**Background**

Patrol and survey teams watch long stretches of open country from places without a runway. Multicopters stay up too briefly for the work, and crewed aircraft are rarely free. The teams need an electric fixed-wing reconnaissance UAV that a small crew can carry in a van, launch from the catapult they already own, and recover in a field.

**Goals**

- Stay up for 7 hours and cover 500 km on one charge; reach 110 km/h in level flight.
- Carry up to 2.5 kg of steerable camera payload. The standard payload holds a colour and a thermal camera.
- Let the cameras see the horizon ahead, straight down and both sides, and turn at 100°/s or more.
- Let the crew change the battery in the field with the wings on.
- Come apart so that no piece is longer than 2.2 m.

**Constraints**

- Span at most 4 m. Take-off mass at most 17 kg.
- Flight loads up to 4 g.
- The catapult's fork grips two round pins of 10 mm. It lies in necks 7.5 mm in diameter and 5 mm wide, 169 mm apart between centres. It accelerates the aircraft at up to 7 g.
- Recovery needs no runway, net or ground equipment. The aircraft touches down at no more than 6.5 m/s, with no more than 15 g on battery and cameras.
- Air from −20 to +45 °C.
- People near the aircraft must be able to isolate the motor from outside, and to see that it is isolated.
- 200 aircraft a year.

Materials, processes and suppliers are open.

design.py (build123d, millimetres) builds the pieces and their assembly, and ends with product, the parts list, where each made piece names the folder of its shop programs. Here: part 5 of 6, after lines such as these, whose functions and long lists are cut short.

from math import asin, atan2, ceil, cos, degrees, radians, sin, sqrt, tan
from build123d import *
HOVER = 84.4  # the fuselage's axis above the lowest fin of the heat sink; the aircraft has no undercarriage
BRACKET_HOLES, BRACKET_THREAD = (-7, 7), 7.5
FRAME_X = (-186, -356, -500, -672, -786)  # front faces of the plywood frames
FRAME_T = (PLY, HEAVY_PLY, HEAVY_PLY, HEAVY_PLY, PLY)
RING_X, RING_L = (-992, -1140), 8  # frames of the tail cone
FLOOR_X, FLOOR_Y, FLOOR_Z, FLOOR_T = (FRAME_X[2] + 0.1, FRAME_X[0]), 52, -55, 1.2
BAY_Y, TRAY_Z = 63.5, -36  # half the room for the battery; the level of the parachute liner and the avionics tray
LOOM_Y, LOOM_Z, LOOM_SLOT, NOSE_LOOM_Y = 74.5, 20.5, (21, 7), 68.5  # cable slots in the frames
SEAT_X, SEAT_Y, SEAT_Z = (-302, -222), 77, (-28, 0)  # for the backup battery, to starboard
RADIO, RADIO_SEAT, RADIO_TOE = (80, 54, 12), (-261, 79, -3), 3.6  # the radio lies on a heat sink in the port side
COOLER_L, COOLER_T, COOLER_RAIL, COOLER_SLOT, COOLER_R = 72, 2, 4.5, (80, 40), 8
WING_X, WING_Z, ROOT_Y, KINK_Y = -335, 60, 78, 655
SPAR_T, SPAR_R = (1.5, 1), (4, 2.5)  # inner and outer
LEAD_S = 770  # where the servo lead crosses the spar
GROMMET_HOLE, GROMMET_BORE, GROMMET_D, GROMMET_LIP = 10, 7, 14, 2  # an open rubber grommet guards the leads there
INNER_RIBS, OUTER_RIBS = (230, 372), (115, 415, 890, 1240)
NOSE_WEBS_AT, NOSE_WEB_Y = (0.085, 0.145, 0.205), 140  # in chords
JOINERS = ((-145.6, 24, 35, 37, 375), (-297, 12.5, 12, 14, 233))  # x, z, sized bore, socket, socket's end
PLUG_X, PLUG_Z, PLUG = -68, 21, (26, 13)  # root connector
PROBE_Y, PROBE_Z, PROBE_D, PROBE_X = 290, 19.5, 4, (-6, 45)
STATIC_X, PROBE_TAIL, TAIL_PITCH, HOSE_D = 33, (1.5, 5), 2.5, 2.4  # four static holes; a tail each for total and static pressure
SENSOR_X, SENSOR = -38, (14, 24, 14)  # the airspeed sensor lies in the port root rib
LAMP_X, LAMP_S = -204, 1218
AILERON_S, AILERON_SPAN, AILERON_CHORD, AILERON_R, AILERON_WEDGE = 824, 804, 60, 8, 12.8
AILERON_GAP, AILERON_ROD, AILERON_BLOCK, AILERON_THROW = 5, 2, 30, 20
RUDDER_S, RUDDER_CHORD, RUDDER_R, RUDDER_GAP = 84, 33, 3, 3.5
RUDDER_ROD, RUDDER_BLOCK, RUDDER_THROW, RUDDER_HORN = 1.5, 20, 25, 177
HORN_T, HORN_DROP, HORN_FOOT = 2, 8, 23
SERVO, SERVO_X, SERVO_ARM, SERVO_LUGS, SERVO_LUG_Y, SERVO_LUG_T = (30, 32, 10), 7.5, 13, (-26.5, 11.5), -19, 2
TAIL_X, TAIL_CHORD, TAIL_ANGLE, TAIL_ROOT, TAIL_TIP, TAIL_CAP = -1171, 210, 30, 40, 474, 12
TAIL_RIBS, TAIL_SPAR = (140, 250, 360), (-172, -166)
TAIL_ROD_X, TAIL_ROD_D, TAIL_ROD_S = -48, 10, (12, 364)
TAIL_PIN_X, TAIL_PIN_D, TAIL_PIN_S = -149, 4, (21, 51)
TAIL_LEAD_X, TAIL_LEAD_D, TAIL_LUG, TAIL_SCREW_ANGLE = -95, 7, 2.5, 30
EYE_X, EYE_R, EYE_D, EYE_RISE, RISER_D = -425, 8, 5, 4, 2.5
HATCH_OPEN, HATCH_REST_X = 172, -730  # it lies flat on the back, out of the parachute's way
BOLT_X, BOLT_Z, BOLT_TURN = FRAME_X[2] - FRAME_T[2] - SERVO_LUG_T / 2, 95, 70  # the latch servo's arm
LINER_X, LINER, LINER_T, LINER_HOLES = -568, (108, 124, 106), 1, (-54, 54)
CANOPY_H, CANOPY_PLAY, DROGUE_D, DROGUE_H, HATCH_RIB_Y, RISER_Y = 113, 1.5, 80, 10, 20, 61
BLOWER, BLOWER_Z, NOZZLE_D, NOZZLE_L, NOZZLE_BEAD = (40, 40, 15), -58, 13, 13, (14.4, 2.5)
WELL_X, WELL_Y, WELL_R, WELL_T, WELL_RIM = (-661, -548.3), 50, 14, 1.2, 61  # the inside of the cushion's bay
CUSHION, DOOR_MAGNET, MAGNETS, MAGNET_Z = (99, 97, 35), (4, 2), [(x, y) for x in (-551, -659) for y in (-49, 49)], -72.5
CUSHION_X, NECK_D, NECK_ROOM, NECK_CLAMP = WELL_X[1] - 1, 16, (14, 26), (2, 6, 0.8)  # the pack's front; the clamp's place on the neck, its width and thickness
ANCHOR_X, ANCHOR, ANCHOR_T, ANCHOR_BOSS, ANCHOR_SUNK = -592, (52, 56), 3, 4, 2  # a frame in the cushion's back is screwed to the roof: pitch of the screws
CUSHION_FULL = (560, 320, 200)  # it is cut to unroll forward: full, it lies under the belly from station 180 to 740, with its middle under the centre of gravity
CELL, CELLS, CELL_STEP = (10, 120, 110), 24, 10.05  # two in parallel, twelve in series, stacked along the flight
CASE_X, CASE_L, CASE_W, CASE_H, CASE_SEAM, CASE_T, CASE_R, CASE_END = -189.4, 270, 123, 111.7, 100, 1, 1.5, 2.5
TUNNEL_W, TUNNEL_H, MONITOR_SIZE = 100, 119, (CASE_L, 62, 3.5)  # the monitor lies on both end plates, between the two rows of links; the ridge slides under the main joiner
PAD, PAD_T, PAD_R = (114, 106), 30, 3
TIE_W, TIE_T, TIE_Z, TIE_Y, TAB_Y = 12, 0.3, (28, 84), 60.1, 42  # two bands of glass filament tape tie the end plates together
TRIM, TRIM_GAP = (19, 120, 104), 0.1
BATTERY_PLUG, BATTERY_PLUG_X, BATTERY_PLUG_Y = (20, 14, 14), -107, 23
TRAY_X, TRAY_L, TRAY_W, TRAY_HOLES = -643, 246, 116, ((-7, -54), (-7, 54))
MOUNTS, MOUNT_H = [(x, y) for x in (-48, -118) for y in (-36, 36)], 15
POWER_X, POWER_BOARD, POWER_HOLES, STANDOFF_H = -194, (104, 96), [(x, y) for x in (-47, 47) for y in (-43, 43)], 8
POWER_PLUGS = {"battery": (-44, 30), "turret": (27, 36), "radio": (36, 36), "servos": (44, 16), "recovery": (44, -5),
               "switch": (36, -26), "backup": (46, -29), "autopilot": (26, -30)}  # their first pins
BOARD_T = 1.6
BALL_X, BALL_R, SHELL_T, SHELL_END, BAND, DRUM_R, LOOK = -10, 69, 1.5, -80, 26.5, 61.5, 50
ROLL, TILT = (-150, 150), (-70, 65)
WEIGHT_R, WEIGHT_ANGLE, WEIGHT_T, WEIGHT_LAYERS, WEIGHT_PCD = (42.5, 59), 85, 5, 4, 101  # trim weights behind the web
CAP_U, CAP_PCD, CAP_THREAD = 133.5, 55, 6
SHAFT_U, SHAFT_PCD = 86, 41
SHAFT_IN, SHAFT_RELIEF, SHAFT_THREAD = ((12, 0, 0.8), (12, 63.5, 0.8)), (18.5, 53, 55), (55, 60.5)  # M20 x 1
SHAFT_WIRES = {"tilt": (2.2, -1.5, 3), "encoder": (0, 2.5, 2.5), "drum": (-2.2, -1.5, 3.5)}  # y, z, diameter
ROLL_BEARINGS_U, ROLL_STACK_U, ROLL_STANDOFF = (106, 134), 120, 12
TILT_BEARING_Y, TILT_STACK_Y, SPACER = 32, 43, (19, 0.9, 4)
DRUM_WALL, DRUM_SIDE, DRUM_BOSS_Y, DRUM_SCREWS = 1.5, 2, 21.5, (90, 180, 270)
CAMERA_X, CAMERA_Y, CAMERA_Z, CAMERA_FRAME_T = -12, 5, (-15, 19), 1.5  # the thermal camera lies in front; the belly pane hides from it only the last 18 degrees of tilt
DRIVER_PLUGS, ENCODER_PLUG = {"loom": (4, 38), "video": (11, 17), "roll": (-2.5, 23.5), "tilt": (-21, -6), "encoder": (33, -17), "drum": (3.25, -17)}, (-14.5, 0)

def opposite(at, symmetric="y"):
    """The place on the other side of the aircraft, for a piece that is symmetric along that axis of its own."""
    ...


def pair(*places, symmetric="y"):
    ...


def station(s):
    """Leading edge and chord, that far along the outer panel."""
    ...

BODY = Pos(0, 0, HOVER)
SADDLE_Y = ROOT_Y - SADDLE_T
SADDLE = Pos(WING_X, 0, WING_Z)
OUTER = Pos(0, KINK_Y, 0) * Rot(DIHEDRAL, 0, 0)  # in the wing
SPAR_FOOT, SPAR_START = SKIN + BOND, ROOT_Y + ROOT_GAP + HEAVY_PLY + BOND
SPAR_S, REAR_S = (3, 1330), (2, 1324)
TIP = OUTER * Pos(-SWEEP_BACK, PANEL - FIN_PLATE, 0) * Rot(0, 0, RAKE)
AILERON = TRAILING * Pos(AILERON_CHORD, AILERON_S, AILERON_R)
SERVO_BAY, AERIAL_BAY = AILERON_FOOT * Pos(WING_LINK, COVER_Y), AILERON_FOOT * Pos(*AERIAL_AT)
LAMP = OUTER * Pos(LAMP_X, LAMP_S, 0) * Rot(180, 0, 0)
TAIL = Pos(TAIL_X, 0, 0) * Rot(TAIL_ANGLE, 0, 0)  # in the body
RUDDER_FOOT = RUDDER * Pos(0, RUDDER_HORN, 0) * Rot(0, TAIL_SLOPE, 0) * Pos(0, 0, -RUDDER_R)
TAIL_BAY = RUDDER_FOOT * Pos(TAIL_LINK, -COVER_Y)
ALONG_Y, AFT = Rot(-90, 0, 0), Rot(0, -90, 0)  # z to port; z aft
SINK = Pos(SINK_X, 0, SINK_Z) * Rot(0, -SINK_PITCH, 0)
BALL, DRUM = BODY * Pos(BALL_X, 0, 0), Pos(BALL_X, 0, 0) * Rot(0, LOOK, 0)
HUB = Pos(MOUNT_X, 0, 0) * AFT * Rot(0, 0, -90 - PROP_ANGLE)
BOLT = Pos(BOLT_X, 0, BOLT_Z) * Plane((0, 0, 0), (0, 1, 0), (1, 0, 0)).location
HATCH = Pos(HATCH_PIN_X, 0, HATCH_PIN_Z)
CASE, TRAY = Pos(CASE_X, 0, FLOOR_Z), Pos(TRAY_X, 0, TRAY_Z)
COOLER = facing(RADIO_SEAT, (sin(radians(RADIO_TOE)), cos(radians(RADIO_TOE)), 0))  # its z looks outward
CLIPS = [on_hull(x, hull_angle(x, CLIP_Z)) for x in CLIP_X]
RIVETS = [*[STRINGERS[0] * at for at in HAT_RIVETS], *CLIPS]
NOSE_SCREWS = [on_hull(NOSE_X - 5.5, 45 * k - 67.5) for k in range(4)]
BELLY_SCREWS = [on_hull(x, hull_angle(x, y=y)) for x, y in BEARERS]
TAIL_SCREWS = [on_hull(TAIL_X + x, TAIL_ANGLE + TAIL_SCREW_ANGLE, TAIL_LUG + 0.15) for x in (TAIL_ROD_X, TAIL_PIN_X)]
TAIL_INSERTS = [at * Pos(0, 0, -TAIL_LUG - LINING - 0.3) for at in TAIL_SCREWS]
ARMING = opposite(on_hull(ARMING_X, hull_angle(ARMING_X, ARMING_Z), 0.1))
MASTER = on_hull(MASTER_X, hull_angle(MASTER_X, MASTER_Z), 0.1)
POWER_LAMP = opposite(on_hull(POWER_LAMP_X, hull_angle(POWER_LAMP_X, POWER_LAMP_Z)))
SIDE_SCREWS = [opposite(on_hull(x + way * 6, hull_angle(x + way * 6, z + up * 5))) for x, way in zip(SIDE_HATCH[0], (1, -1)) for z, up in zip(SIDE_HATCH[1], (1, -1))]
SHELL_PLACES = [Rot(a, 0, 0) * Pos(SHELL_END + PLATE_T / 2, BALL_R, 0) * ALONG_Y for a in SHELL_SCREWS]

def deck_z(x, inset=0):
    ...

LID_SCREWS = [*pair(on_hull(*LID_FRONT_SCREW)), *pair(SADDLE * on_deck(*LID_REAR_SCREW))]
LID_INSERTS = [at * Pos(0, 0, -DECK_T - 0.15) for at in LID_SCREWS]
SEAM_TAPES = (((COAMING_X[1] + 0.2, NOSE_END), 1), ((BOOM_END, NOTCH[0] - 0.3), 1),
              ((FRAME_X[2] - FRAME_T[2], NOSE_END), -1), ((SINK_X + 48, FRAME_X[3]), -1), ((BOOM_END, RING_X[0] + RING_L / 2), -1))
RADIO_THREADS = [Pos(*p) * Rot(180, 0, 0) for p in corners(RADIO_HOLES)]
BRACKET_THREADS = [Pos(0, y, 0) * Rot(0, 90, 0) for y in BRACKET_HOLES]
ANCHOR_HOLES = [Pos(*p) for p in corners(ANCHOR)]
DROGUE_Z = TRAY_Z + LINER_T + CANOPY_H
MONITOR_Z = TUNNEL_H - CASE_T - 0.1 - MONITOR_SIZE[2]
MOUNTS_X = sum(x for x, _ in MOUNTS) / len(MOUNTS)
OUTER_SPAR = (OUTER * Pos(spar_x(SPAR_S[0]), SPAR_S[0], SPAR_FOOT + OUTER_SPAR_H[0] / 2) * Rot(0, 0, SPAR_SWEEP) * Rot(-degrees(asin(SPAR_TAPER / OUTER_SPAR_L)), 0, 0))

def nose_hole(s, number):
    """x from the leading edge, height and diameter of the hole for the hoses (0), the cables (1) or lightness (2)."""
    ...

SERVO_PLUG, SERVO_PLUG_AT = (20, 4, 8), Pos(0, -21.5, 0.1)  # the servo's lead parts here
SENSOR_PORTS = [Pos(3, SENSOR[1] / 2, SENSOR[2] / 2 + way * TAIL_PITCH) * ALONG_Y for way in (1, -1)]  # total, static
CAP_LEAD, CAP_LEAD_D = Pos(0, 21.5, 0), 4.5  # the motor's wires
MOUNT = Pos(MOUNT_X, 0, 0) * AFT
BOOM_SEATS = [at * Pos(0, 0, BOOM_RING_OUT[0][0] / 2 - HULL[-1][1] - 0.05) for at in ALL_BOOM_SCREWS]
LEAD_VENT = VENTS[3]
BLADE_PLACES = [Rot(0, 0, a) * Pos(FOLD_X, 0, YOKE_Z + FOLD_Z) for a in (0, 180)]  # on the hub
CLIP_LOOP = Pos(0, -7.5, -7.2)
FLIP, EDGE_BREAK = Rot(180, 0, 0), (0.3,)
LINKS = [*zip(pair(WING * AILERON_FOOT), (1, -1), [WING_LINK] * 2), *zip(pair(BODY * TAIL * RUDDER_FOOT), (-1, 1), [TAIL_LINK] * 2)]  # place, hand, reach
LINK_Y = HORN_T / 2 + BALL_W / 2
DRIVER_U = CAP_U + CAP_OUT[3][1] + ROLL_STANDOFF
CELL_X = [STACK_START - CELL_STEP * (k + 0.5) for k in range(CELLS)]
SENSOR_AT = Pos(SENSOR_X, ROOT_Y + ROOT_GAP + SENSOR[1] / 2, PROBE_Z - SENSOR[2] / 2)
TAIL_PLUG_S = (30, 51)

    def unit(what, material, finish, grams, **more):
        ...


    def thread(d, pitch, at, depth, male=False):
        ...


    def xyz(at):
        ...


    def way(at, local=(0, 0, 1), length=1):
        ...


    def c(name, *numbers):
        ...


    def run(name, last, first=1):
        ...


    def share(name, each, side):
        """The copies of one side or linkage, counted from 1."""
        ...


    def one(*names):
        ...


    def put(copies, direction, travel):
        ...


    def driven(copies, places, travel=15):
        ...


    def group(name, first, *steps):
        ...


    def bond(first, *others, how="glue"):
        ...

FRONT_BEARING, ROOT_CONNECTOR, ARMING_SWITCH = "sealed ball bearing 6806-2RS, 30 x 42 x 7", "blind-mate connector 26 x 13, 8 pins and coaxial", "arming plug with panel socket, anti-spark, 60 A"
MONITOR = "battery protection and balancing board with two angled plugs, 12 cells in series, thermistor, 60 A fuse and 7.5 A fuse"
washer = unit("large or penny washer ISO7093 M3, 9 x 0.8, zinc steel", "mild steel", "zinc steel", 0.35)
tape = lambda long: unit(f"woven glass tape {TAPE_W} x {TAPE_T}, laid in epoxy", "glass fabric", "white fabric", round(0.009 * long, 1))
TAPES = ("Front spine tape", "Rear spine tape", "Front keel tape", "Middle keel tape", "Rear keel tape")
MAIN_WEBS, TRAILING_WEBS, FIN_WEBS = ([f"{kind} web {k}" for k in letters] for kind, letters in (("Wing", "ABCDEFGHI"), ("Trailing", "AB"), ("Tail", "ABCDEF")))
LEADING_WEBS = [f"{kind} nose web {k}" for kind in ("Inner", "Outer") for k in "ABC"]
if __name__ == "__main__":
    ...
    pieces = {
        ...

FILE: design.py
        "Battery lining": unit("compression pad for pouch cells, cellular polyurethane, {} x {} x {} when free".format(*PAD, PAD_T), "foam", "dark grey rubber", 75),
        "Tie band": unit(f"glass filament tape {TIE_W} x {TIE_T / 2}, 500 N/cm, two turns", "PET", "white plastic", 4, flexible=True),
        "Neck clamp": unit(f"spring band hose clamp {NECK_D} x {NECK_CLAMP[1]}", "spring steel", "zinc steel", 2.4),
        "Airspeed probe": unit("pitot-static probe 4, with four static holes and two hose tails", "brass", "#a3202a paint", 3),
        "Root socket": unit(ROOT_CONNECTOR, "PA6", "black plastic", 5), "Root plug": unit(ROOT_CONNECTOR, "PA6", "black plastic", 6),
        "Arming socket": unit(ARMING_SWITCH, "PA6", "#e0763a plastic", 8), "Arming plug": unit(ARMING_SWITCH, "PA6", "black plastic", 6),
        "Lead grommet": unit("rubber sleeve grommet 4.8 x 3 x 7", "rubber", "black rubber", 0.1), "Shaft seal": unit("slit cable seal insert 12.5 x 8, three holes", "rubber", "black rubber", 1),
        "Spar grommet": unit(f"rubber grommet for a {GROMMET_HOLE} mm hole, {GROMMET_HOLE} x {GROMMET_BORE}, {SPAR_T[1]} mm panel", "rubber", "black rubber", 0.65, flexible=True),
        "Master switch": unit("key switch, two changeover poles, 6 A, bush 12", "zinc", "chrome", 14), "Servo plug": unit("servo plug and socket, three poles, latched", "PA6", "black plastic", 1),
        "Power lamp": unit("LED lamp 11, red, 24 V 0.2 W", "PC", "#5a1420 plastic", 0.6),
        "Tail plug": unit("round plug and socket 7, three poles, keyed", "PA6", "black plastic", 1.5),
        **dict.fromkeys(("Port nose tape", "Starboard nose tape"), tape(KINK_Y + SPAR_S[1] - SPAR_START)), **{name: tape(xs[1] - xs[0]) for name, (xs, _) in zip(TAPES, SEAM_TAPES)},
        "Bracket washer": washer, "Hanger washer": washer, "Cable clip": unit("nylon cable clip for 7.5", "PA6", "white plastic", 0.3),
        "Cell": unit("lithium pouch cell 3.7 V, 24 Ah, 10 x 110 x 120", "lithium-ion", "#c4c8cc plastic", 295),
        "Battery monitor": unit(MONITOR, "FR4", "green plastic", 76), "Battery plug": unit(MONITOR, "PA6", "#e3b416 plastic", 8),
        "Battery strap": unit("hook-and-loop strap 20 x 1", "nylon webbing", "black fabric", 6, flexible=True), "Battery handle": unit("webbing 25 x 1", "nylon webbing", "#e8622a fabric", 7),
        "Backup battery": unit("lithium iron phosphate pack 6.6 V, 0.7 Ah, with protection and thermistor", "lithium-ion", "blue plastic", 40),
        "Autopilot": unit("autopilot with inertial sensors, barometer and compass, CAN bus, two separate servo rails, 5 V 2.5 W", "aluminium", "dark grey plastic", 70),
        "Satellite receiver": unit("satellite receiver with patch aerial, 5 V", "ceramic", "white plastic", 22),
        "Radio": unit("data and video radio with two aerial sockets, 24 V 12 W", "aluminium", "aluminium", 85), "Aerial": unit("flat aerial 66 x 34", "FR4", "white plastic", 9),
        "Airspeed sensor": unit("differential pressure sensor with two hose tails, 5 V", "PA6", "black plastic", 5), "Wing lamp": unit("flush LED lamp 14, 7.4 V 1 W", "PC", "white plastic", 1),
        "Rubber mount": unit("rubber buffer 10 x 15, two tapped holes M3", "steel and rubber", "black rubber", 3, threads=[thread(3, 0.5, at, 5) for at in (FLIP, Pos(0, 0, MOUNT_H))]),

        "Parachute": unit("parachute 7 m2 with bridle, packed", "nylon fabric", "#e8622a fabric", 560), "Pilot chute": unit("sprung pilot chute 0.25 m2, packed, 20 N", "nylon fabric", "white fabric", 38),
        "Landing cushion": unit("landing air cushion {} x {} x {} with neck and burst vents, packed".format(*CUSHION_FULL), "coated nylon fabric", "dark grey fabric", 170),
        "Cushion pull tab": unit("pull tab, webbing 9 x 1", "nylon webbing", "#8c1f2b fabric", 0.5), "Cushion blower": unit("radial blower 40 x 40 x 15 with driver, check valve and beaded spigot 13, 7.4 V 18 W", "PA6", "black plastic", 35),
    }
    for name, threads in {  # cut by the machines
        "Cushion anchor": [thread(3, 0.5, at, ANCHOR_T) for at in ANCHOR_HOLES], "Radio heat sink": [thread(2.5, 0.45, at, COOLER_RAIL) for at in RADIO_THREADS],
        "Launch bracket": [thread(3, 0.5, at, BRACKET_THREAD) for at in BRACKET_THREADS],
        "Roll shaft": [thread(20, 1, Pos(0, 0, SHAFT_THREAD[1]), SHAFT_THREAD[1] - SHAFT_THREAD[0], True)]}.items():
        pieces[name]["threads"] = threads

    UP, DOWN, FORE, REAR, PORT, STARBOARD = (0, 0, 1), (0, 0, -1), (1, 0, 0), (-1, 0, 0), (0, 1, 0), (0, -1, 0)
    SIDES = ((1, "Port", 1), (2, "Starboard", -1))
    halves = one("Port fuselage half", "Starboard fuselage half")
    stack = [*c("Stack insulator", 1), *run("Cell", CELLS), *c("Stack insulator", 2), *c("Pressure plate")]
    frames = one("Nose frame", "Front wing frame", "Middle frame", "Rear wing frame", "Avionics frame", "Front cone frame", "Rear cone frame", "Tail rod frame", "Tail pin frame")
    hangers, magnets, tapes = one("Port wing hanger", "Starboard wing hanger"), run("Door magnet", 8), one(*TAPES)
    # The battery is changed with the wings on and the parachute packed: four lid screws, two plugs and two straps, then straight up by its handle.
    # It is charged on the bench, through its large plug.
    joins = [
        *bond(halves[:1], halves[1:]), *bond(halves, frames, tapes, one("Nose ring", "Boom ring", "Coaming bow", "Cushion port", "Cushion bay", "Heat sink well", "Front bearer", "Rear bearer")),
        *bond(c("Floor"), frames[:2], one("Front bearer", "Rear bearer")), *bond(c("Cushion bay"), one("Cushion blower", "Rear wing frame"), magnets[:4]),
        *bond(c("Landing cushion"), c("Cushion anchor")), *bond(c("Landing cushion"), one("Neck clamp", "Cushion blower"), how="clamp"),
        *bond(tapes[1:2], frames[4:]), *bond(tapes[2:3], frames[:3]), *bond(tapes[3:4], frames[3:5]), *bond(tapes[4:], frames[5:]),
        *bond(c("Cushion door"), c("Cushion pull tab"), magnets[4:]), *[[a, b, "magnet"] for a, b in zip(magnets, magnets[4:])],
        *bond(c("Cushion bay"), run("Bay insert", 4), how="press"), *bond(c("Coaming bow"), run("Lid insert", 2), how="press"), *bond(c("Saddle bridge"), run("Lid insert", 4, 3), how="press"),
        *bond(c("Tail rod frame"), c("Tail insert", 1, 3), how="press"), *bond(c("Tail pin frame"), c("Tail insert", 2, 4), how="press"),
        *bond(halves[:1], c("Master switch")), *bond(halves[1:], one("Hatch ledge", "Arming socket", "Power lamp")), *bond(c("Heat sink"), c("Motor controller")), *bond(c("Motor mount"), c("Motor cowl")),
        *bond(c("Saddle rib", 1, 2), one("Rear wing frame", "Saddle tail", "Joiner sleeve")), *bond(c("Saddle tail"), one("Rear wing frame", "Hatch pin")), *bond(c("Saddle bridge"), hangers),
        *bond(c("Parachute"), c("Parachute liner"), how="rests"), *bond(c("Parachute"), c("Pilot chute"), how="rests"),
        *bond(c("Battery cover"), run("Battery cap", 2), one("Battery case", "Battery monitor", "Battery handle")), *bond(c("Battery case"), run("Battery cap", 2)),
        *bond(run("Battery cap", 2), one("Battery handle", "Battery monitor")),
        *bond(c("Battery cap", 2), c("Battery lining")), *bond(run("Tie band", 2), run("Battery cap", 2), how="tie"),
        *[[a, b, "glue"] for a, b in zip([*c("Battery cap"), *stack], stack)],  # the cells are stacked with double-sided tape
        *bond(c("Battery strap", 1, 2), one("Battery case", "Floor"), how="tie"), *bond(c("Floor"), run("Trim block", 2), how="rests"),
        *bond(c("Avionics tray"), run("Board standoff", 4), how="press"), *bond(c("Avionics frame"), run("Ear nut", 2)),
        *bond(c("Port coaming"), c("Radio heat sink")), *bond(c("Starboard coaming"), c("Backup battery")), *bond(c("Autopilot plate"), one("Autopilot", "Satellite receiver")),
        *bond(c("Probe base"), one("Port upper skin", "Airspeed probe")), *bond(c("Airspeed sensor"), c("Root rib")), *bond(c("Wing lamp"), c("Port lower skin")),
        *bond(c("Arming socket"), c("Arming plug"), how="press"),  # its sprung contacts grip it, and it is pulled by hand
        *bond(c("Roll housing"), one("Roll stator", "Front roll bearing outer")), *bond(c("Roll cap"), c("Rear roll bearing outer")), *bond(c("Roll cap"), c("Lead grommet"), how="press"),
        *bond(c("Roll housing"), run("Access plug", 4), how="press"),
        *bond(c("Roll shaft"), one("Front roll bearing inner", "Roll rotor", "Roll magnet")), *bond(c("Roll shaft"), c("Shaft seal"), how="press"),
        *bond(c("Tilt cup"), c("Tilt stator")), *bond(c("Tilt cup", 2), c("Tilt encoder board")), *bond(c("Tilt pivot"), one("Tilt rotor", "Rotor spacer")), *bond(c("Tilt pivot", 2), one("Tilt magnet", "Magnet spacer")),
        *bond(c("Drum"), one("Drum window", "Glass window", "Germanium window")), *bond(c("Camera frame"), c("Inertial unit")),
        *bond(c("Belly pane"), c("Port turret shell")),  # it only lies in the other shell's rebate, so both shells come off after their four screws
    ]
    bodies = {
        "frame": [],
        "yoke": [*one("Roll shaft", "Front roll bearing inner", "Rear roll bearing inner", "Roll rotor", "Shaft nut", "Shaft seal", "Roll magnet", "Yoke plate", "Port yoke arm", "Starboard yoke arm", "Tilt stator", "Tilt encoder board",
                      "Port turret shell", "Starboard turret shell", "Belly pane"), *run("Shaft screw", 4), *run("Arm screw", 4), *run("Tilt cup", 2),
                 *run("Cup screw", 8), *run("Tilt bearing outer", 2), *run("Shell screw", 4)],
        "drum": [*one("Drum", "Drum lid", "Drum window", "Glass window", "Germanium window", "Camera frame", "Colour camera", "Thermal camera", "Inertial unit", "Tilt rotor", "Rotor spacer", "Magnet spacer", "Tilt magnet"),
                 *run("Drum screw", 13), *run("Tilt pivot", 2), *run("Tilt bearing inner", 2), *run("Camera screw", 4)],
        "hub": [*one("Motor rotor", "Propeller yoke", "Yoke set screw", "Spinner nut"), *run("Blade pin", 2), *run("Blade nut", 2)],
        "blade 1": c("Blade", 1), "blade 2": c("Blade", 2), "hatch": c("Parachute hatch"), "hatch bolt": c("Hatch servo arm"),
    }

    def hinge(name, on, moves, at, axis, limits=None, **more):
        return {"name": name, "type": "hinge", "on": on, "moves": moves, "at": xyz(at), "axis": list(axis), **({"range": list(limits)} if limits else {}), **more}

    joints = [
        hinge("turret roll", "frame", "yoke", BODY * Pos(-ROLL_STACK_U, 0, 0), FORE, ROLL), hinge("turret tilt", "yoke", "drum", BALL, PORT, TILT),
        hinge("propeller", "frame", "hub", BODY * HUB, REAR),
        *[hinge(f"blade fold {k + 1}", "hub", f"blade {k + 1}", BODY * HUB * at, way(HUB * at, (0, -1, 0)), (0, 90), holds_by="load") for k, at in enumerate(BLADE_PLACES)],
        hinge("hatch latch", "frame", "hatch bolt", BODY * BOLT, UP, (0, BOLT_TURN)),
        hinge("parachute hatch", "frame", "hatch", BODY * HATCH, STARBOARD, (0, HATCH_OPEN), after={"hatch latch": BOLT_TURN}, holds_by=one("Parachute hatch", "Hatch servo arm")),
    ]
    drives = [
        {"joint": "turret roll", "by": one("Roll stator", "Roll rotor"), "rated": 0.25, "peak": 0.7, "speed": 120},
        {"joint": "turret tilt", "by": one("Tilt stator", "Tilt rotor"), "rated": 0.1, "peak": 0.28, "speed": 120},
        {"joint": "propeller", "by": one("Motor stator", "Motor rotor"), "rated": 1.6, "peak": 2.5, "speed": 42000},
        {"joint": "hatch latch", "by": one("Hatch servo case", "Hatch servo arm"), "rated": 0.4, "peak": 1.1, "speed": 400},
    ]
    loops = []

    # Each servo is fitted to its cover on the bench, with its pushrod; the rod is screwed to the horn last.
    SURFACES = ("port aileron", "starboard aileron", "port ruddervator", "starboard ruddervator")
    COVERS = one("Left servo cover", "Right servo cover", "Port tail cover", "Starboard tail cover")
    HORNS = (*c("Horn", 1, 2), *c("Ruddervator horn", 1, 2))
    servo_steps = {}
    for k, (link, hand, reach) in enumerate(LINKS, 1):
        name, side, wing = SURFACES[k - 1], (k - 1) % 2 + 1, k < 3
        balls, sockets, nuts, screws = (share(f"Link {part}", 2, k) for part in ("ball", "socket", "nut", "screw"))
        rod = c("Aileron pushrod" if wing else "Ruddervator pushrod", side)
        across, inward, axis = way(link, (0, hand, 0)), way(link), way(link, (0, -1, 0))
        outward, throw = way(link, DOWN), AILERON_THROW if wing else RUDDER_THROW
        radius = AILERON_R if wing else RUDDER_R
        swing = round(degrees(asin((radius + HORN_DROP) * sin(radians(throw)) / SERVO_ARM)), 1)
        bodies[name] = [HORNS[k - 1], balls[1], screws[1], *(
            [*c("Aileron skin", side), *share("Aileron block", 3, side), *share("Aileron core", 2, side), *share("Aileron guide tube", 2, side), *c("Aileron hinge rod", side)] if wing else
            [*share("Ruddervator block", 2, side), *[f"Ruddervator {part}-{side}" for part in ("skin", "tip", "inner core", "outer core", "inner tube", "outer tube", "hinge rod")]])]
        bodies[f"{name} arm"], bodies[f"{name} rod"] = [*c("Servo arm", k), balls[0], screws[0]], [*sockets, *nuts, *rod]
        joints += [hinge(f"{name} servo", "frame", f"{name} arm", link * Pos(reach + SERVO_X, 0, SERVO[2] / 2), axis, (-swing, swing)),
                   hinge(f"{name} link", f"{name} arm", f"{name} rod", link * Pos(reach + SERVO_X, hand * LINK_Y, -HORN_DROP), axis),
                   hinge(name, "frame", name, link * Pos(0, 0, radius), axis)]
        loops.append({"between": [f"{name} rod", name], "at": xyz(link * Pos(0, hand * LINK_Y, -HORN_DROP)), "axis": axis})
        drives.append({"joint": f"{name} servo", "by": [*c("Servo case", k), *c("Servo arm", k)], "rated": 0.4, "peak": 1.1, "speed": 400})
        joins += bond([COVERS[k - 1]], c("Servo plug", k))
        servo_steps[k] = [
            group(f"{name} pushrod", rod, put(nuts[:1], way(link, FORE), 15), put(nuts[1:], way(link, REAR), 15),
                  put([balls[0], sockets[0]], way(link, FORE), 12), put([balls[1], sockets[1]], way(link, REAR), 12)),
            group(f"{name} servo", [*c("Servo case", k), *c("Servo arm", k)], put([f"@{name} pushrod"], across, 10), put(screws[:1], across, 10),
                  put([COVERS[k - 1]], outward, 25), put(share("Servo screw", 2, k), inward, 12), put(c("Servo plug", k), inward, 12)),
            put([f"@{name} servo"], outward, 30), put(share("Servo cover screw", 4, k), outward, 12), put(screws[1:], across, 10)]

    shell_steps, wing_steps, tail_steps = [], [], []
    for k, side, sign in SIDES:
        mine = lambda name, each=1: share(name, each, k)
        here = lambda at: at if sign > 0 else opposite(at)
        toward = lambda at, local: way(here(at), (local[0], sign * local[1], local[2]))
        inboard, outboard = (0, -sign, 0), (0, sign, 0)
        half, coaming, upper, lower, rear_spar, tail_skin, tail_root = (c(f"{side} {name}") for name in ("fuselage half", "coaming", "upper skin", "lower skin", "rear spar", "tail skin", "tail root"))
        spar, nose_tape, strips = mine("Inner spar"), c(f"{side} nose tape"), [*mine("Upper socket strip", 2), *mine("Lower socket strip", 2)]
        nose_ribs, main_ribs = ([*mine(f"Inner {kind.lower()} rib", 2), *[f"{kind} rib {letter}-{k}" for letter in "ABCD"]] for kind in ("Nose", "Main"))
        spars = [*spar, *mine("Outer spar"), *mine("Inner rear spar"), *rear_spar]
        webs, trailing_webs, nose_webs, tail_webs = ([f"{name}-{k}" for name in names] for names in (MAIN_WEBS, TRAILING_WEBS, LEADING_WEBS, FIN_WEBS))
        joins += [
            *bond(half, mine("Upper stringer"), mine("Lower stringer"), mine("Saddle rib"), coaming), *bond(mine("Saddle rib"), mine("Root collar"), [hangers[k - 1]]),
            *bond(mine("Root collar"), mine("Root socket")), *bond(mine("Root rib"), mine("Root plug"), mine("Root nut"), mine("Root shim")),
            *[[a, b, "stake"] for a, clip_name in zip(mine("Skin rivet", len(RIVETS))[-len(CLIPS):], mine("Cable clip", len(CLIPS))) for b in (clip_name, *half)],
            *bond(upper, lower), *bond([*upper, *lower], spars, nose_ribs, main_ribs, webs, trailing_webs, nose_webs, nose_tape, mine("Root rib"), mine("Tip rib")), *bond(mine("Spar splice"), spars[:2]),
            *bond(spar, mine("Root rib"), nose_ribs[:2], main_ribs[:2]), *bond(mine("Outer spar"), nose_ribs[2:], main_ribs[2:]), *bond(mine("Socket cradle", 2), spar, mine("Main socket")),
            *bond(mine("Outer spar"), mine("Spar grommet"), how="snap"),
            *bond(upper, strips[:2]), *bond(lower, strips[2:]),
            *bond(mine("Main socket"), mine("Root rib"), main_ribs[:2], strips, mine("Main socket stop")), *bond(mine("Rear socket"), mine("Root rib"), main_ribs[:1], mine("Rear socket stop")),
            *bond(lower, mine("Aerial frame"), c("Servo frame", k)), *bond(mine("Aerial cover"), mine("Aerial")), *bond(rear_spar, mine("Aileron hinge lug", 3)),
            *bond(mine("Aileron skin"), mine("Aileron block", 3), mine("Aileron core", 2)), *bond(mine("Aileron block", 3)[:1], c("Horn", k)),
            *bond(mine("Aileron block", 3)[2:], mine("Aileron hinge rod")), *bond(mine("Aileron block", 3)[:1], mine("Aileron guide tube", 2)),
            *bond(tail_skin, tail_root, mine("Tail tip"), mine("Tail rib", 3), tail_webs, mine("Tail spar"), c("Servo frame", k + 2)), *bond(mine("Tail rod"), tail_root, mine("Tail rib", 3)),
            *bond(tail_root, mine("Tail pin"), mine("Tail plug")), *bond(mine("Tail spar"), mine("Ruddervator hinge lug", 3)),
            *bond(mine("Ruddervator skin"), mine("Ruddervator block", 2), mine("Ruddervator tip"), mine("Ruddervator inner core"), mine("Ruddervator outer core")),
            *bond(mine("Ruddervator block", 2)[1:], mine("Ruddervator horn"), mine("Ruddervator inner tube"), mine("Ruddervator outer tube")), *bond(mine("Ruddervator tip"), mine("Ruddervator hinge rod")),
            *bond(mine("Tilt cup"), mine("Tilt bearing outer")), *bond(mine("Tilt pivot"), mine("Tilt bearing inner")),
        ]
        shell_steps.append(group(f"{side} shell", half, put([*mine("Upper stringer"), *mine("Lower stringer")], inboard, 100), put(mine("Cable clip", len(CLIPS)), inboard, 100),
                                 *driven(mine("Skin rivet", len(RIVETS)), map(here, RIVETS)), put(coaming, inboard, 100),
                                 *([put(c("Hatch ledge"), inboard, 100), put(c("Arming socket"), way(ARMING), 25), put(c("Power lamp"), way(POWER_LAMP), 15)] if sign < 0 else
                                   [put(c("Master switch"), way(MASTER), 35), put(c("Radio heat sink"), way(COOLER, DOWN), 100)])))
        span, root_end = toward(AILERON, PORT), toward(AILERON, STARBOARD)
        blocks, cores, tubes = mine("Aileron block", 3), mine("Aileron core", 2), mine("Aileron guide tube", 2)
        wing_steps += [
            group(f"{side} lower skin", lower, put([*mine("Aerial frame"), *c("Servo frame", k)], UP, 30), put(nose_tape, REAR, 20)),
            group(f"{side} aileron", mine("Aileron skin"), put(blocks[:1], span, AILERON_SPAN),
                  put([cores[0], tubes[0]], root_end, AILERON_SPAN / 2), put([cores[1], tubes[1]], span, AILERON_SPAN / 2), put(blocks[1:2], root_end, 40), put(blocks[2:], span, 40), put(c("Horn", k), toward(AILERON, DOWN), 10)),
            group(f"{side} aerial", mine("Aerial cover"), put(mine("Aerial"), UP, 10)),
            group(f"{side} wing", spar, put(mine("Spar splice"), REAR, 30), put(mine("Outer spar"), FORE, 30), put(mine("Spar grommet"), toward(OUTER_SPAR, REAR), 10),
                  put(nose_ribs, FORE, 40), put(main_ribs, REAR, 40), put(mine("Socket cradle", 2), REAR, 40),
                  put([*mine("Inner rear spar"), *rear_spar], REAR, 30), put(mine("Root rib"), inboard, 20), put(mine("Root nut"), outboard, 15), put(mine("Root shim"), inboard, 10),
                  put([*mine("Main socket"), *mine("Rear socket")], inboard, 320),
                  put([*mine("Main socket stop"), *mine("Rear socket stop")], outboard, 10), put(mine("Root plug"), inboard, 20), put(mine("Tip rib"), outboard, 20),
                  put(mine("Aileron hinge lug", 3), REAR, 20), put([*webs, *nose_webs[:3], *strips[:2]], UP, 60), put(nose_webs[3:], toward(OUTER, UP), 60), put(strips[2:], DOWN, 15),
                  put([f"@{side} lower skin"], DOWN, 60), put(trailing_webs, UP, 30), put(upper, UP, 60),
                  *([group("probe", c("Probe base"), put(c("Airspeed probe"), FORE, 40)), put(["@probe"], FORE, 40), put(c("Airspeed sensor"), inboard, 30), put(c("Wing lamp"), DOWN, 10)] if sign > 0 else []),
                  put([f"@{side} aileron"], toward(AILERON, REAR), 80), put(mine("Aileron hinge rod"), span, AILERON_SPAN + 130), *servo_steps[k],
                  put([f"@{side} aerial"], toward(AILERON, DOWN), 15), put(mine("Aerial cover screw", 4), toward(AILERON, DOWN), 12),
                  put(mine("Tip fin"), outboard, 15), put(mine("Fin screw", 2), toward(TIP, PORT), 15)),
            put([f"@{side} wing"], outboard, 320), put(mine("Wing bolt"), inboard, 30)]
        tip_end, root_end = toward(TAIL, PORT), toward(TAIL, STARBOARD)
        blocks, ribs = mine("Ruddervator block", 2), mine("Tail rib", 3)
        tail_steps += [
            group(f"{side} ruddervator", mine("Ruddervator skin"), put(blocks[1:], root_end, 120), put([*mine("Ruddervator inner core"), *mine("Ruddervator inner tube")], root_end, 100), put(blocks[:1], root_end, 30),
                  put([*mine("Ruddervator outer core"), *mine("Ruddervator outer tube")], tip_end, 300), put(mine("Ruddervator tip"), tip_end, 30), put(mine("Ruddervator horn"), toward(TAIL * RUDDER_FOOT, DOWN), 10)),
            group(f"{side} tail grid", ribs[:1], put(tail_webs, toward(TAIL, UP), 25), put(ribs[1:], toward(TAIL, DOWN), 25), put(c("Servo frame", k + 2), toward(TAIL, DOWN), 15)),
            group(f"{side} tail", tail_skin, put(mine("Tail spar"), tip_end, 440), put([f"@{side} tail grid"], tip_end, 440),
                  put(tail_root, root_end, 20), put(mine("Tail tip"), tip_end, 20), put(mine("Tail rod"), root_end, 360), put([*mine("Tail pin"), *mine("Tail plug")], root_end, 30),
                  put(mine("Ruddervator hinge lug", 3), REAR, 45), put([f"@{side} ruddervator"], REAR, 45), put(mine("Ruddervator hinge rod"), tip_end, 410), *servo_steps[k + 2]),
            put([f"@{side} tail"], tip_end, 45), *driven(mine("Tail screw", 2), map(here, TAIL_SCREWS))]

    look, behind = way(DRUM, FORE), way(DRUM, REAR)
    turret_steps = [
        group("cameras", c("Camera frame"), put(one("Colour camera", "Thermal camera"), look, 20), put(run("Camera screw", 4), behind, 12), put(c("Inertial unit"), behind, 10)),
        group("drum", c("Drum"), put(["@cameras"], PORT, 60), put(run("Drum screw", 5, 4), PORT, 60), put(c("Drum lid"), PORT, 15), put(run("Drum screw", 3), PORT, 12),
              put(one("Glass window", "Germanium window"), look, 15), put(c("Drum window"), look, 15), put(c("Tilt pivot", 1), PORT, 10), put(run("Drum screw", 9, 6), PORT, 35),
              put(c("Tilt pivot", 2), STARBOARD, 10), put(run("Drum screw", 13, 10), STARBOARD, 35)),
        *[group(f"{side} arm", c(f"{side} yoke arm"), put(c("Tilt cup", k), (0, sign, 0), 15), put(share("Cup screw", 4, k), (0, sign, 0), 25),
                put([f"Tilt bearing {ring}-{k}" for ring in ("outer", "inner")], (0, sign, 0), 30)) for k, side, sign in SIDES],
        group("roll housing", c("Roll housing"), put(one("Front roll bearing outer", "Front roll bearing inner"), REAR, 40), put(c("Roll stator"), REAR, 25), put(c("Nose seal"), REAR, 10),
              put(c("Stop screw"), FORE, 20), put(c("Stop nut"), REAR, 10), put(run("Access plug", 4), REAR, 10), put(run("Weight screw", 4), FORE, 35),
              *[put(share("Trim weight", 2, k + 1), REAR, 35) for k in range(WEIGHT_LAYERS)], put(run("Weight nut", 4), REAR, 15)),
        group("roll cap", c("Roll cap"), put(one("Rear roll bearing outer", "Rear roll bearing inner"), FORE, 12), put(c("Lead grommet"), REAR, 10)),
        group("turret", ["@drum"], put(["@Port arm"], PORT, 30), put(["@Starboard arm"], STARBOARD, 30), put(c("Rotor spacer"), PORT, 25), put(c("Tilt stator"), PORT, 20),
              put(c("Tilt rotor"), PORT, 20), put(c("Magnet spacer"), STARBOARD, 25), put(c("Tilt magnet"), STARBOARD, 25), put(c("Tilt encoder board"), STARBOARD, 20),
              put(c("Yoke plate"), REAR, 25), put(run("Arm screw", 4), REAR, 15), put(c("Roll shaft"), REAR, 15), put(run("Shaft screw", 4), REAR, 70), put(c("Shaft seal"), FORE, 12),
              put(["@roll housing"], REAR, 65), put(c("Roll rotor"), REAR, 40), put(["@roll cap"], REAR, 25), put(run("Cap standoff", 4), REAR, 15), put(c("Shaft nut"), REAR, 15),
              put(c("Roll magnet"), REAR, 10), put(c("Turret driver board"), REAR, 10), put(run("Driver board screw", 4), REAR, 10),
              put(c("Port turret shell"), PORT, 70), put(c("Starboard turret shell"), STARBOARD, 70), *driven(run("Shell screw", 4), pair(*SHELL_PLACES)), put(c("Belly pane"), DOWN, 10)),
        put(["@turret"], FORE, 80), *driven(run("Nose screw", 8), pair(*NOSE_SCREWS))]
    order = [
        *shell_steps, {"put": ["@Port shell"]},
        group("keel", frames[1:2], put(run("Launch bracket", 2), REAR, 10), put(run("Bracket washer", 4), FORE, 10), put(run("Bracket screw", 4), FORE, 15),
              put(hangers, REAR, 20), put(run("Hanger washer", 4), FORE, 10), put(run("Hanger screw", 4), FORE, 20), put(run("Hanger nut", 4), REAR, 10),
              put(c("Floor"), UP, 180), put(frames[:1], FORE, 10), put(one("Front bearer", "Rear bearer"), DOWN, 30),
              put(frames[2:3], REAR, 20), put(run("Hanger washer", 8, 5), REAR, 10), put(run("Hanger screw", 8, 5), REAR, 20), put(run("Hanger nut", 8, 5), FORE, 10), put(tapes[2:3], DOWN, 15)),
        put(["@keel"], STARBOARD, 110), group("cushion bay", c("Cushion bay"), put(run("Bay insert", 4), UP, 10), put(magnets[:4], DOWN, 15), put(c("Cushion blower"), FORE, 10), put(frames[3:4], UP, 10)),
        *[group(f"tail frame {k}", [frame], *driven(c("Tail insert", k, k + 2), pair(at), 10)) for k, (frame, at) in enumerate(zip(frames[7:], TAIL_INSERTS), 1)],
        group("rear frames", ["@cushion bay"], put(tapes[3:4], DOWN, 15), put(frames[4:5], UP, 15), put(run("Ear nut", 2), REAR, 10), put(tapes[1:2], UP, 15),
              put(frames[5:7], DOWN, 15), put(["@tail frame 1"], DOWN, 15), put(["@tail frame 2"], DOWN, 15), put(tapes[4:], DOWN, 15)),
        put(["@rear frames"], STARBOARD, 110), group("bow", c("Coaming bow"), *driven(run("Lid insert", 2), LID_INSERTS, 10)), put(["@bow"], STARBOARD, 110),
        *[put([copy], STARBOARD, 110) for copy in (tapes[0], *one("Nose ring", "Boom ring", "Cushion port"))],
        group("heat sink", c("Heat sink well"), put(c("Heat sink"), way(SINK), 35), put(run("Heat sink screw", 4), way(SINK), 12), put(c("Motor controller"), way(SINK), 10)),
        put(["@heat sink"], STARBOARD, 60), put(["@Starboard shell"], STARBOARD, 110), *driven(run("Belly screw", 4), pair(*BELLY_SCREWS)),
        put(c("Saddle rib", 1), PORT, 20), put(c("Saddle rib", 2), STARBOARD, 20), put(c("Joiner sleeve"), PORT, 160),
        *[step for k, side, sign in SIDES for step in (group(f"{side} root socket", c("Root socket", k), put(c("Root collar", k), (0, sign, 0), 10)), put([f"@{side} root socket"], (0, sign, 0), 20))],
        put(c("Launch bar"), PORT, 190), put(run("Bar set screw", 2), UP, 200),
        group("cushion", c("Landing cushion"), put(c("Cushion anchor"), UP, 10), put(c("Neck clamp"), FORE, 12)),
        {"put": ["@cushion"], "path": [[1.5 - NOZZLE_L, 0, 0], [0, 0, -50]]}, put(run("Anchor screw", 4), UP, 160),
        group("cushion door", c("Cushion door"), put([*magnets[4:], *c("Cushion pull tab")], UP, 10)), put(["@cushion door"], DOWN, 20),
        group("motor", c("Motor mount"), put(one("Motor stator", "Motor rotor"), REAR, 45), put(run("Motor screw", 4), FORE, 15), put(c("Motor cowl"), REAR, 65)),
        put(["@motor"], REAR, 70), *driven(run("Boom screw", 8), BOOM_SEATS),
        group("avionics", c("Avionics tray"), put(run("Board standoff", 4), DOWN, 12), put(run("Rubber mount", 4), UP, 20), put(run("Mount screw", 4), DOWN, 10),
              put(c("Power board"), UP, 10), put(run("Power board screw", 4), UP, 10), put(c("Autopilot plate"), UP, 10), put(run("Mount screw", 8, 5), UP, 10),
              put(one("Autopilot", "Satellite receiver"), UP, 10)),
        {"put": ["@avionics"], "path": [[0, 0, 4], [CASE_X - TRAY_X - 12, 0, 0], [0, 0, 160]]}, put(run("Tray screw", 2), UP, 160),
        {"put": run("Ear screw", 2), "path": [[190, 0, 0], [0, 0, 160]]},
        {"put": c("Radio"), "path": [[0, -30, 0], [0, 0, 140]]}, {"put": run("Radio screw", 4), "path": [way(COOLER, DOWN, 30), [0, 0, 140]]},
        {"put": c("Backup battery"), "path": [[0, 30, 0], [0, 0, 140]]},
        put(c("Side hatch"), STARBOARD, 40), *driven(run("Side hatch screw", 4), SIDE_SCREWS), *turret_steps,
        put(c("Parachute liner"), UP, 160), put(run("Liner screw", 2), UP, 160), put(one("Hatch servo case", "Hatch servo arm"), UP, 50), put(run("Hatch servo screw", 2), REAR, 12),
        group("bridge", c("Saddle bridge"), *driven(run("Lid insert", 4, 3), LID_INSERTS[2:], 10)), put(["@bridge"], UP, 30),
        put(c("Parachute"), UP, 160), put(c("Pilot chute"), UP, 30),
        {"put": c("Parachute hatch"), "path": [[-7, 0, 0], [0, 0, 50]]}, {"put": c("Hatch spring"), "path": [[-3, 0, 0.9], [0, 0, 30]]},
        put(c("Saddle tail"), UP, 50), put(c("Hatch pin"), PORT, 140), put(one("Main joiner", "Rear joiner"), PORT, 460), *wing_steps, *tail_steps,
        group("battery cap", c("Battery cap", 2), put(c("Battery lining"), FORE, 20)),
        # The stack is pressed and banded; its links are welded from above and wired to the monitor in the open, and only then is the case closed round it
        group("battery", c("Battery cap", 1), *[put([copy], REAR, 15) for copy in stack], put(["@battery cap"], REAR, 45),
              {"put": run("Tie band", 2), "in_place": "wound"}, put(c("Battery monitor"), UP, 15),
              put(c("Battery case"), DOWN, CASE_SEAM + 5), put(c("Battery cover"), UP, 30), put(c("Battery handle"), UP, 70)),
        *[{"put": [copy], "path": [[60, 0, 0], [0, 0, 170]]} for copy in c("Trim block", 2, 1)],
        put(["@battery"], UP, 170), {"put": c("Battery strap", 1, 2), "in_place": "tied"}, put(run("Battery plug", 2), UP, 15),
        put(c("Battery lid"), UP, 60), *driven(run("Lid screw", 4), LID_SCREWS),
        group("propeller", c("Propeller yoke"), put(c("Blade", 1, 2), REAR, 20), *driven(run("Blade pin", 2), [HUB * at * ALONG_Y for at in BLADE_PLACES], 25),
              *driven(run("Blade nut", 2), [HUB * at * ALONG_Y * FLIP for at in BLADE_PLACES])),
        put(["@propeller"], REAR, 35), put(c("Yoke set screw"), way(HUB, PORT), 12), put(c("Spinner nut"), REAR, 15), put(c("Arming plug"), way(ARMING), 20),
    ]

    # Supply rails
    #   44 V, 60 A fuse: cells > battery monitor > starboard battery plug > arming plug > motor controller > three phases to the motor (45 A peak).
    #     Pulling the arming plug cuts the motor; the controller brakes it before the parachute opens.
    #   44 V, 7.5 A fuse: battery monitor > port battery plug > power board (4 A at most, 6.3 A fuse), which makes the four rails below, each in a stage of its own.
    #     The master switch stops all four with one pole, and parts the backup battery with the other. No two plugs of the board are alike.
    #   7.4 V, 5 A, surfaces: the autopilot's first servo rail; four servos (4.8 A if all stall) and the wing lamp, through the wing looms and the tail leads.
    #     It keeps the backup battery charged, at 0.25 A at most.
    #   7.4 V, 5 A, recovery: the autopilot's second servo rail; hatch servo (1.2 A) and cushion blower (2.4 A), a lead each. The backup battery joins it through a diode.
    #   5 V, 2 A, from the main or the backup battery: autopilot, satellite receiver, and the airspeed sensor through the port wing loom. The autopilot reads both batteries.
    #   24 V, 3.5 A: radio and power lamp from one plug, and the turret's driver board through the turret loom. That board drives the roll and tilt motors (1.5 A a phase
    #     from the rail), reads the roll magnet itself and the tilt encoder and inertial unit through the roll shaft, and feeds both cameras.
    # Signals
    #   Commands: aerials > root connectors > a coaxial lead each > radio > data lead > autopilot > CAN pair, over the power board and in the turret loom > driver board > cameras.
    #   Video: cameras > drum loom > the driver board's video switch > coaxial lead > radio > aerials.
    def cable(d, finish, *points, side=1):
        rows = [point if isinstance(point[0], str) else ("frame", point) for point in points]
        spots = [Vector(p[0], side * p[1], p[2] + HOVER) for _, p in rows]
        legs = [(b - a).normalized() for a, b in zip(spots, spots[1:])]
        return {"d": d, "finish": finish, "through": [[row[0], xyz(spot), xyz((a + b).normalized())] for row, spot, a, b in zip(rows, spots, legs[:1] + legs, legs + legs[-1:])]}

    def cores(d, finishes, *points, side=1):
        """Single cores, side by side."""
        return [cable(d, finish, *[(x, y, z + d * (k - (len(finishes) - 1) / 2)) for x, y, z in points], side=side) for k, finish in enumerate(finishes)]

    def spot(at, *local):
        return xyz(at * Pos(*local))

    def loom(numbers, z, y=0):
        """Through those frames' cable slots, in the lane that lies so far from the middle."""
        return [(FRAME_X[k] - FRAME_T[k] / 2 + x * (1 if numbers[0] < numbers[-1] else -1), (LOOM_Y if k else NOSE_LOOM_Y) + y, LOOM_Z + z) for k in numbers for x in (8, -8)]

    def clipped(numbers, y=0, z=0):
        return [spot(CLIPS[k] * CLIP_LOOP, x * (1 if numbers[0] < numbers[-1] else -1), y, z) for k in numbers for x in (9, -9)]

    def in_panel(s, aft, z):
        return spot(SADDLE * OUTER, station(s)[0] - aft, s, z)

    def nose_bay(z):
        x, high, _ = nose_hole(0, 1)
        ribs = [(s, -nose_hole(s, 1)[0], nose_hole(s, 1)[1] + z) for s in OUTER_RIBS if s < LEAD_S]
        return [spot(SADDLE, PLUG_X, ROOT_Y + 13, PLUG_Z + z), *[spot(SADDLE, x, y, high + z) for y in (NOSE_WEB_Y, *INNER_RIBS)], *[in_panel(*row) for row in ribs],
                in_panel(LEAD_S - 45, 58, 18 + z), in_panel(LEAD_S - 12, 66, 18 + z), *[spot(SADDLE * OUTER_SPAR, x, LEAD_S + 0.6 * z, 0) for x in (14, -6)]]

    def power_plug(name):
        x, y = POWER_PLUGS[name]
        return board_x + x, y, board_z + 2

    def driver_plug(name, aft):
        up, port = DRIVER_PLUGS[name]
        return -DRIVER_U - aft, port, up

    def through_shaft(name, finish, port, up, cheek, *points):
        """Then round the drum, over or under an arm, and through the points in that cheek."""
        y, z, d = SHAFT_WIRES[name]
        yoke = [("yoke", (BALL_X + x, port * wide, up * high)) for x, wide, high in ((-66, 6, 12), (-63, 20, 24), (-56, 36, 27), *cheek)]
        return cable(d, finish, driver_plug(name, 8), driver_plug(name, 22), (-DRIVER_U - 22, y, z), (-DRIVER_U - 4, y, z),
                     *[("yoke", (x, y, z)) for x in (-SHAFT_U - 10, -SHAFT_U - 1, -SHAFT_U + 2)], *yoke, *points)

    RED, BLACK, BLUE, WHITE, ARAMID = "red rubber", "black rubber", "blue rubber", "white rubber", "#d8c26a fabric"
    TWIN, SERVO_LEAD = (RED, BLACK), (BLACK, RED, WHITE)
    plug_x, plug_y, plug_z = CASE_X + BATTERY_PLUG_X, BATTERY_PLUG_Y + BATTERY_PLUG[1] / 2, FLOOR_Z + TUNNEL_H + 6
    board_z, pilot_z = TRAY_Z + STANDOFF_H + BOARD_T + 6, TRAY_Z + 2 * FLOOR_T + MOUNT_H + 10
    board_x, pilot_x, drum_in = TRAY_X + POWER_X, TRAY_X + MOUNTS_X, ("drum", spot(DRUM, 0, -DRUM_BOSS_Y, 0))
    arming = [(x, -y, z) for x, y, z in (spot(ARMING, 2, 0, -28), spot(ARMING, 2, 0, -14), spot(ARMING, -2, 0, -14), spot(ARMING, -2, 0, -26))]
    root_x, root_z = WING_X + PLUG_X, WING_Z + PLUG_Z - PLUG[1] / 2

    def radio_plug(end, z):
        return spot(COOLER, end * RADIO[0] / 2, RADIO_SEAT[2] - z, -RADIO[2] / 2)

    def mirrored(*points):
        return [(x, -y, z) for x, y, z in points]

    def cell_links():
        """Hoops of flat braid join tab to tab and move with the cells. Only slack leads reach the monitor: a braid from each end of the stack, and a sense wire from each link."""
        top, leads = CASE_T + CELL[2], []
        for k in range(-1, CELLS // 2):
            xs, y, end = CELL_X[max(2 * k, 0):2 * k + 4], TAB_Y * (1 if k % 2 else -1), k in (-1, CELLS // 2 - 1)
            leads += [cable(1, "copper", spot(CASE, a, y, top), spot(CASE, (a + b) / 2, y, top + 4), spot(CASE, b, y, top)) for a, b in zip(xs, xs[1:])]
            x, back = xs[len(xs) // 2], 1 if k > CELLS // 4 else -1
            bow = ((0, y, top), (0, 0.9 * y, top + 2.5), (10 * back, 0.65 * y, top + 1.6), (22 * back, 0.5 * y, top + 1.6), (28 * back, 0.6 * y, MONITOR_Z))
            leads.append(cable(1, "copper" if end else WHITE, *[spot(CASE, x + dx, across, z) for dx, across, z in bow]))
        return leads

    def hose(port):
        """From a tail of the probe, ahead of the first web, to its port on the sensor."""
        x, z, _ = nose_hole(0, 0)
        lane = (1 - 2 * port) * TAIL_PITCH / 2
        return cable(HOSE_D, "clear", *[spot(SADDLE, aft, y, PROBE_Z + lane) for aft, y in ((PROBE_X[0], PROBE_Y), (-13, PROBE_Y), (x, PROBE_Y - 9))],
                     *[spot(SADDLE, x, y, z + lane) for y in (PROBE_Y - 35, INNER_RIBS[0], NOSE_WEB_Y)], *[spot(SADDLE * SENSOR_AT * SENSOR_PORTS[port], 0, 0, k) for k in (10, 0)])

    def battery_lead(x, z):
        """From a battery plug over the pack's shoulder, down in the middle of the plug's travel, and aft through the frames."""
        down = plug_x + x - TRIM[0]
        return [(plug_x + x, plug_y, plug_z), (plug_x + x - 4, 50, 69), (down + 3, 67.5, 56), (down - 7, 70.5, 31 + z), *loom((1, 2, 3, 4), z)]

    def to_root(x):
        return [(root_x + x, SADDLE_Y + 3.3, z) for z in (48, root_z)]

    def phase(k):
        """Along the keel, and through a vent of the firewall into the motor's foot."""
        vent = [spot(MOUNT * LEAD_VENT * Rot(0, 0, 120 * k), 2.65, 0, z) for z in (55, 30, 8, -3)]
        return [spot(SINK, -26, 5 * k, 9), *[(x, 5 * k, z) for x, z in ((RING_X[0], -48), (RING_X[1], -26), (TAIL_X + TAIL_ROD_X, -24), (TAIL_X + TAIL_PIN_X, -24))], *vent]

    def servo_lead(bay, end, hand):
        """From that end of its plug into the servo's case."""
        return [spot(bay, end * x, hand * y, 5) for x, y in ((SERVO_PLUG[0] / 2, SERVO_PLUG_AT.position.Y), (17, -21), (19.5, -15), (SERVO[0] / 2, -10))]

    cables = [
        *cell_links(),
        cable(5, RED, *battery_lead(-4, 7), (-870, 62, 16), (-910, 48, 0), *arming[:2], side=-1),
        cable(5, RED, *arming[2:], (-935, 26, -28), (-905, 14, -36), spot(SINK, 28, 8, 9), side=-1),
        cable(5, BLACK, *battery_lead(4, 1.8), (-860, 52, 14), (-896, 4, -8), (-899, -8, -34), spot(SINK, 28, -8, 9), side=-1),
        *[cable(4.5, colour, *phase(k)) for k, colour in ((-1, RED), (0, BLACK), (1, BLUE))],
        *cores(2, TWIN, *battery_lead(0, 7), (-816, 70, 14), (-850, 58, 4), (board_x - 44, 34, 2), power_plug("battery")),
        *cores(1.5, TWIN, (SEAT_X[0] + 9, SEAT_Y - 6, -14), (-325, 73, -4), *loom((1, 2, 3, 4), -7, -1.6), (-812, 60, 12), (-802, 38, 4), *mirrored(power_plug("backup")), side=-1),
        cable(4, BLACK, spot(MASTER, 0, 0, -24), (-838, 30, 20), (-808, -22, 8), power_plug("switch")),
        *cores(2, TWIN, power_plug("servos"), (-786, 10, -3), (pilot_x - 36, 4, pilot_z)),
        *cores(2, TWIN, power_plug("recovery"), (-786, -5, -3), (pilot_x - 36, -5, pilot_z)),
        cable(3.5, BLACK, power_plug("autopilot"), (-805, -34, 0), (-780, -22, -3), (pilot_x - 36, -16, pilot_z)),
        *cores(1.2, SERVO_LEAD, (pilot_x - 36, -25, pilot_z), (-790, -24, 14), (-860, -16, 2), (-896, 0, -22), spot(SINK, 28, 0, 13)),
        cable(2.5, WHITE, (pilot_x + 14, 28, pilot_z - 4), (pilot_x + 26, 22, pilot_z), (pilot_x + 26, 12, pilot_z)),
        cable(3, BLACK, radio_plug(-1, 0), (-325, 72, 5), *loom((1, 2, 3), -7, -1.6), (-704, 54, 12), (pilot_x + 6, 14, pilot_z + 22), (pilot_x + 6, 2, pilot_z + 7)),  # radio to autopilot
        cable(3, RED, radio_plug(-1, -6), (-325, 76, 0), *loom((1, 2, 3, 4), -7, 1.6), (-808, 72, 10), (-808, 50, 2), power_plug("radio")),
        *cores(1, TWIN, *mirrored(spot(POWER_LAMP, 0, 0, 0), spot(POWER_LAMP, 0, 0, -4.5)), (-326, 77.5, 34), (-333, 78, 18), (-332, 78, -20), (-328, 68, -56), (-326, 40, -65),
               (-326, -40, -65), (-324, -64, -60), (-324, -72, -32), *mirrored(radio_plug(-1, -13)), side=-1),  # the lamp takes its 24 V from the radio
        cable(4.5, BLACK, power_plug("turret"), (-816, 42, 6), (-812, 64, 20), *loom((4, 3, 2, 1), 2), (-310, 77, 29), (-222, 72, 29), *loom((0,), 2), (-172, 50, 14), driver_plug("loom", 20), driver_plug("loom", 8)),
        cable(2.5, BLACK, radio_plug(1, 2), clipped((1, 0))[1], *loom((0,), -5), (-173, 52, 24), (-174, 28, 18), driver_plug("video", 18), driver_plug("video", 6)),
        cable(2.5, BLACK, radio_plug(-1, 8), (-325, 73, 12), *loom((1, 2), -3.2)[:2], (-390, 72, 24), *to_root(2.6)),  # radio to the port aerial
        cable(2.5, BLACK, *mirrored(radio_plug(-1, -20)), (-320, -72, -36), (-328, -64, -60), (-330, -40, -65), (-330, 40, -65), (-332, 68, -56), (-336, 78, -20), (-338, 78, 6),
              *loom((1, 2), -3.2)[:2], (-390, 72, 24), *to_root(2.6), side=-1),  # and under the floor to the starboard one
        *cores(1.2, SERVO_LEAD, (pilot_x + 36, -22, pilot_z), (-682, -52, 2), (-668, -60, 12), (-640, -67, 22), (-560, -67, 50), (-522, -66.5, 57), (-510, -56, 59), (-510, -34, 63), spot(BOLT, -22.5, -31, -3)),
        *cores(1.5, SERVO_LEAD, (pilot_x + 36, 4, pilot_z), (pilot_x + 43, 12, pilot_z), (-682, 52, -18), (-665, 60, -24), (-630, 68, -32), (-570, 68, -46), (-536, 52, -56), (-527, 34, BLOWER_Z), (-527, BLOWER[1] / 2, BLOWER_Z)),
        cable(3, BLACK, (-ROLL_STACK_U - 12, CAP_LEAD.position.Y, 0), *[(-CAP_U - u, y, z) for u, y, z in ((0, CAP_LEAD.position.Y, 0), (6, CAP_LEAD.position.Y, 0), (9, CAP_LEAD.position.Y + 0.3, 0), (15, 31, -4), (14, 46, -12), (25, 55, -16), (38, 45, -12))],
              driver_plug("roll", 19), driver_plug("roll", 8)),  # round the driver board's rim, to a plug on its open side
        through_shaft("tilt", BLUE, 1, 1, ((-40, 49, 18), (-25, 59, 6), (-15.5, TILT_STACK_Y + 11.6, 0))),
        through_shaft("encoder", WHITE, -1, 1, ((-40, 48, 18), (-27, 58.5, 7), (-17, 58, 1), (-14, TILT_STACK_Y + 5, 0))),
        through_shaft("drum", BLACK, -1, -1, ((-38, 50, 16), (-12, 62, 3), (0, 54, 0)), drum_in, ("drum", spot(DRUM, 4, -14, -8)), ("drum", spot(DRUM, 12, CAMERA_Y - 15, CAMERA_Z[0]))),
        cable(2, BLACK, *[("drum", spot(DRUM, 4, CAMERA_Y - y, z)) for y, z in ((15, -6), (21, 2), (20, 12), (13, CAMERA_Z[1]))]),
        cable(1.5, WHITE, ("drum", spot(DRUM, 0, CAMERA_Y + 15, CAMERA_Z[0])), ("drum", spot(DRUM, -12, 22.6, -20)), ("drum", spot(DRUM, -20, 18, -8)), ("drum", spot(DRUM, -17.6, 10, 0))),
        hose(0), hose(1),
        cable(2, WHITE, *[spot(SADDLE, x, ROOT_Y + y, PLUG_Z) for x, y in ((PLUG_X + 8, 13), (PLUG_X + 8, 42), (SENSOR_X - 6, 44), (SENSOR_X - 4, SENSOR[1]))]),
        *cores(1, TWIN, *nose_bay(3), *[spot(SADDLE * OUTER, x, s, z) for x, s, z in ((-189, 778, 20), (-199, 800, 20), (-199, OUTER_RIBS[2], 16), (-199, LAMP_S - 60, 13))],
               spot(SADDLE * LAMP, 0, -8, -9), spot(SADDLE * LAMP, 0, 0, 0)),
    ]
    cables.append(cable(RISER_D, ARAMID, (LINER_X, DROGUE_D / 2, DROGUE_Z + 6), (LINER_X + 8, DROGUE_D / 2 + 6, DROGUE_Z + 5), (LINER_X + 16, DROGUE_D / 2 + 4, DROGUE_Z)))  # pilot chute to the canopy's apex
    cables.append(cable(1, ARAMID, (WELL_X[0] + 3, 30, MAGNET_Z - 5.5), (WELL_X[0] + 2, 20, MAGNET_Z), (WELL_X[0], 0, MAGNET_Z + 4)))  # the cushion door's lanyard
    tail_run = sorted([*clipped((3, 4, 5)), (RING_X[0], 46, 12), (RING_X[1], 27, 10)], key=lambda p: -p[0])
    for sign, socket_y in ((1, 6), (-1, 24)):
        cables += [
            cable(4.5, BLACK, (pilot_x + 20, socket_y, pilot_z + 7), (pilot_x + 20, socket_y + 5, pilot_z + 20), (-700, 48, 16), *loom((3, 2), -3.1), (-440, 74, 18), (-414, 71, 28), *to_root(-2), side=sign),
            *cores(1.2, SERVO_LEAD, *nose_bay(0), spot(SADDLE * SERVO_BAY, 40, -26, 13), spot(SADDLE * SERVO_BAY, 22, -22, 11), spot(SADDLE * SERVO_BAY * SERVO_PLUG_AT, SERVO_PLUG[0] / 2, 0, 5), side=sign),
            cable(2.5, BLACK, *nose_bay(-3.2), spot(SADDLE * AERIAL_BAY, 36, 52, 14), spot(SADDLE * AERIAL_BAY, 14, 40, 13), spot(SADDLE * AERIAL_BAY, 6, 26, 5), side=sign),
            *cores(1.2, SERVO_LEAD, (pilot_x - 20, socket_y, pilot_z + 8), (pilot_x - 24, socket_y + 2, pilot_z + 20), (-790, 34, 30), *tail_run, (TAIL_X + TAIL_ROD_X, 14, -12), (TAIL_X + TAIL_LEAD_X + 16, 4, -4),
                  *[spot(TAIL, TAIL_LEAD_X, s, 0) for s in (18, TAIL_PLUG_S[0])], side=sign),
            *cores(1.2, SERVO_LEAD, *[spot(TAIL, TAIL_LEAD_X, s, 0) for s in (TAIL_PLUG_S[1], TAIL_RIBS[0] + 18)], spot(TAIL * TAIL_BAY, -14, -24, 7), spot(TAIL * TAIL_BAY, -28, 0, 9), spot(TAIL * TAIL_BAY, -20, 19, 9),
                  spot(TAIL * TAIL_BAY, -SERVO_PLUG[0] / 2, -SERVO_PLUG_AT.position.Y, 5), side=sign),
            *cores(1.2, SERVO_LEAD, *servo_lead(SADDLE * SERVO_BAY, -1, 1), side=sign), *cores(1.2, SERVO_LEAD, *servo_lead(TAIL * TAIL_BAY, 1, -1), side=sign),
            # Aramid risers with sleeved loops, round the joiner sleeve and through the hangers' eyes, either side of the centre of gravity; the front ones are taped along the deck
            cable(RISER_D, ARAMID, (LINER_X - 10, 46, DROGUE_Z), (-608, 54, 80), spot(SADDLE, JOINERS[1][0], 58, JOINERS[1][1] + 8.3), side=sign),
            cable(RISER_D, ARAMID, (LINER_X, 50, DROGUE_Z - 1), (-545, 58, 85), (-528, RISER_Y, 96), *[(x, y, deck_z(x) + 1.6) for x, y in ((-514, RISER_Y), (-495, 64), (-470, 66.3), (-450, 66.8))],
                  (EYE_X - 8, 68.5, deck_z(EYE_X) + 3), (EYE_X, SADDLE_Y, deck_z(EYE_X) + EYE_RISE), side=sign)]

    servos = [f"{name} servo" for name in SURFACES]
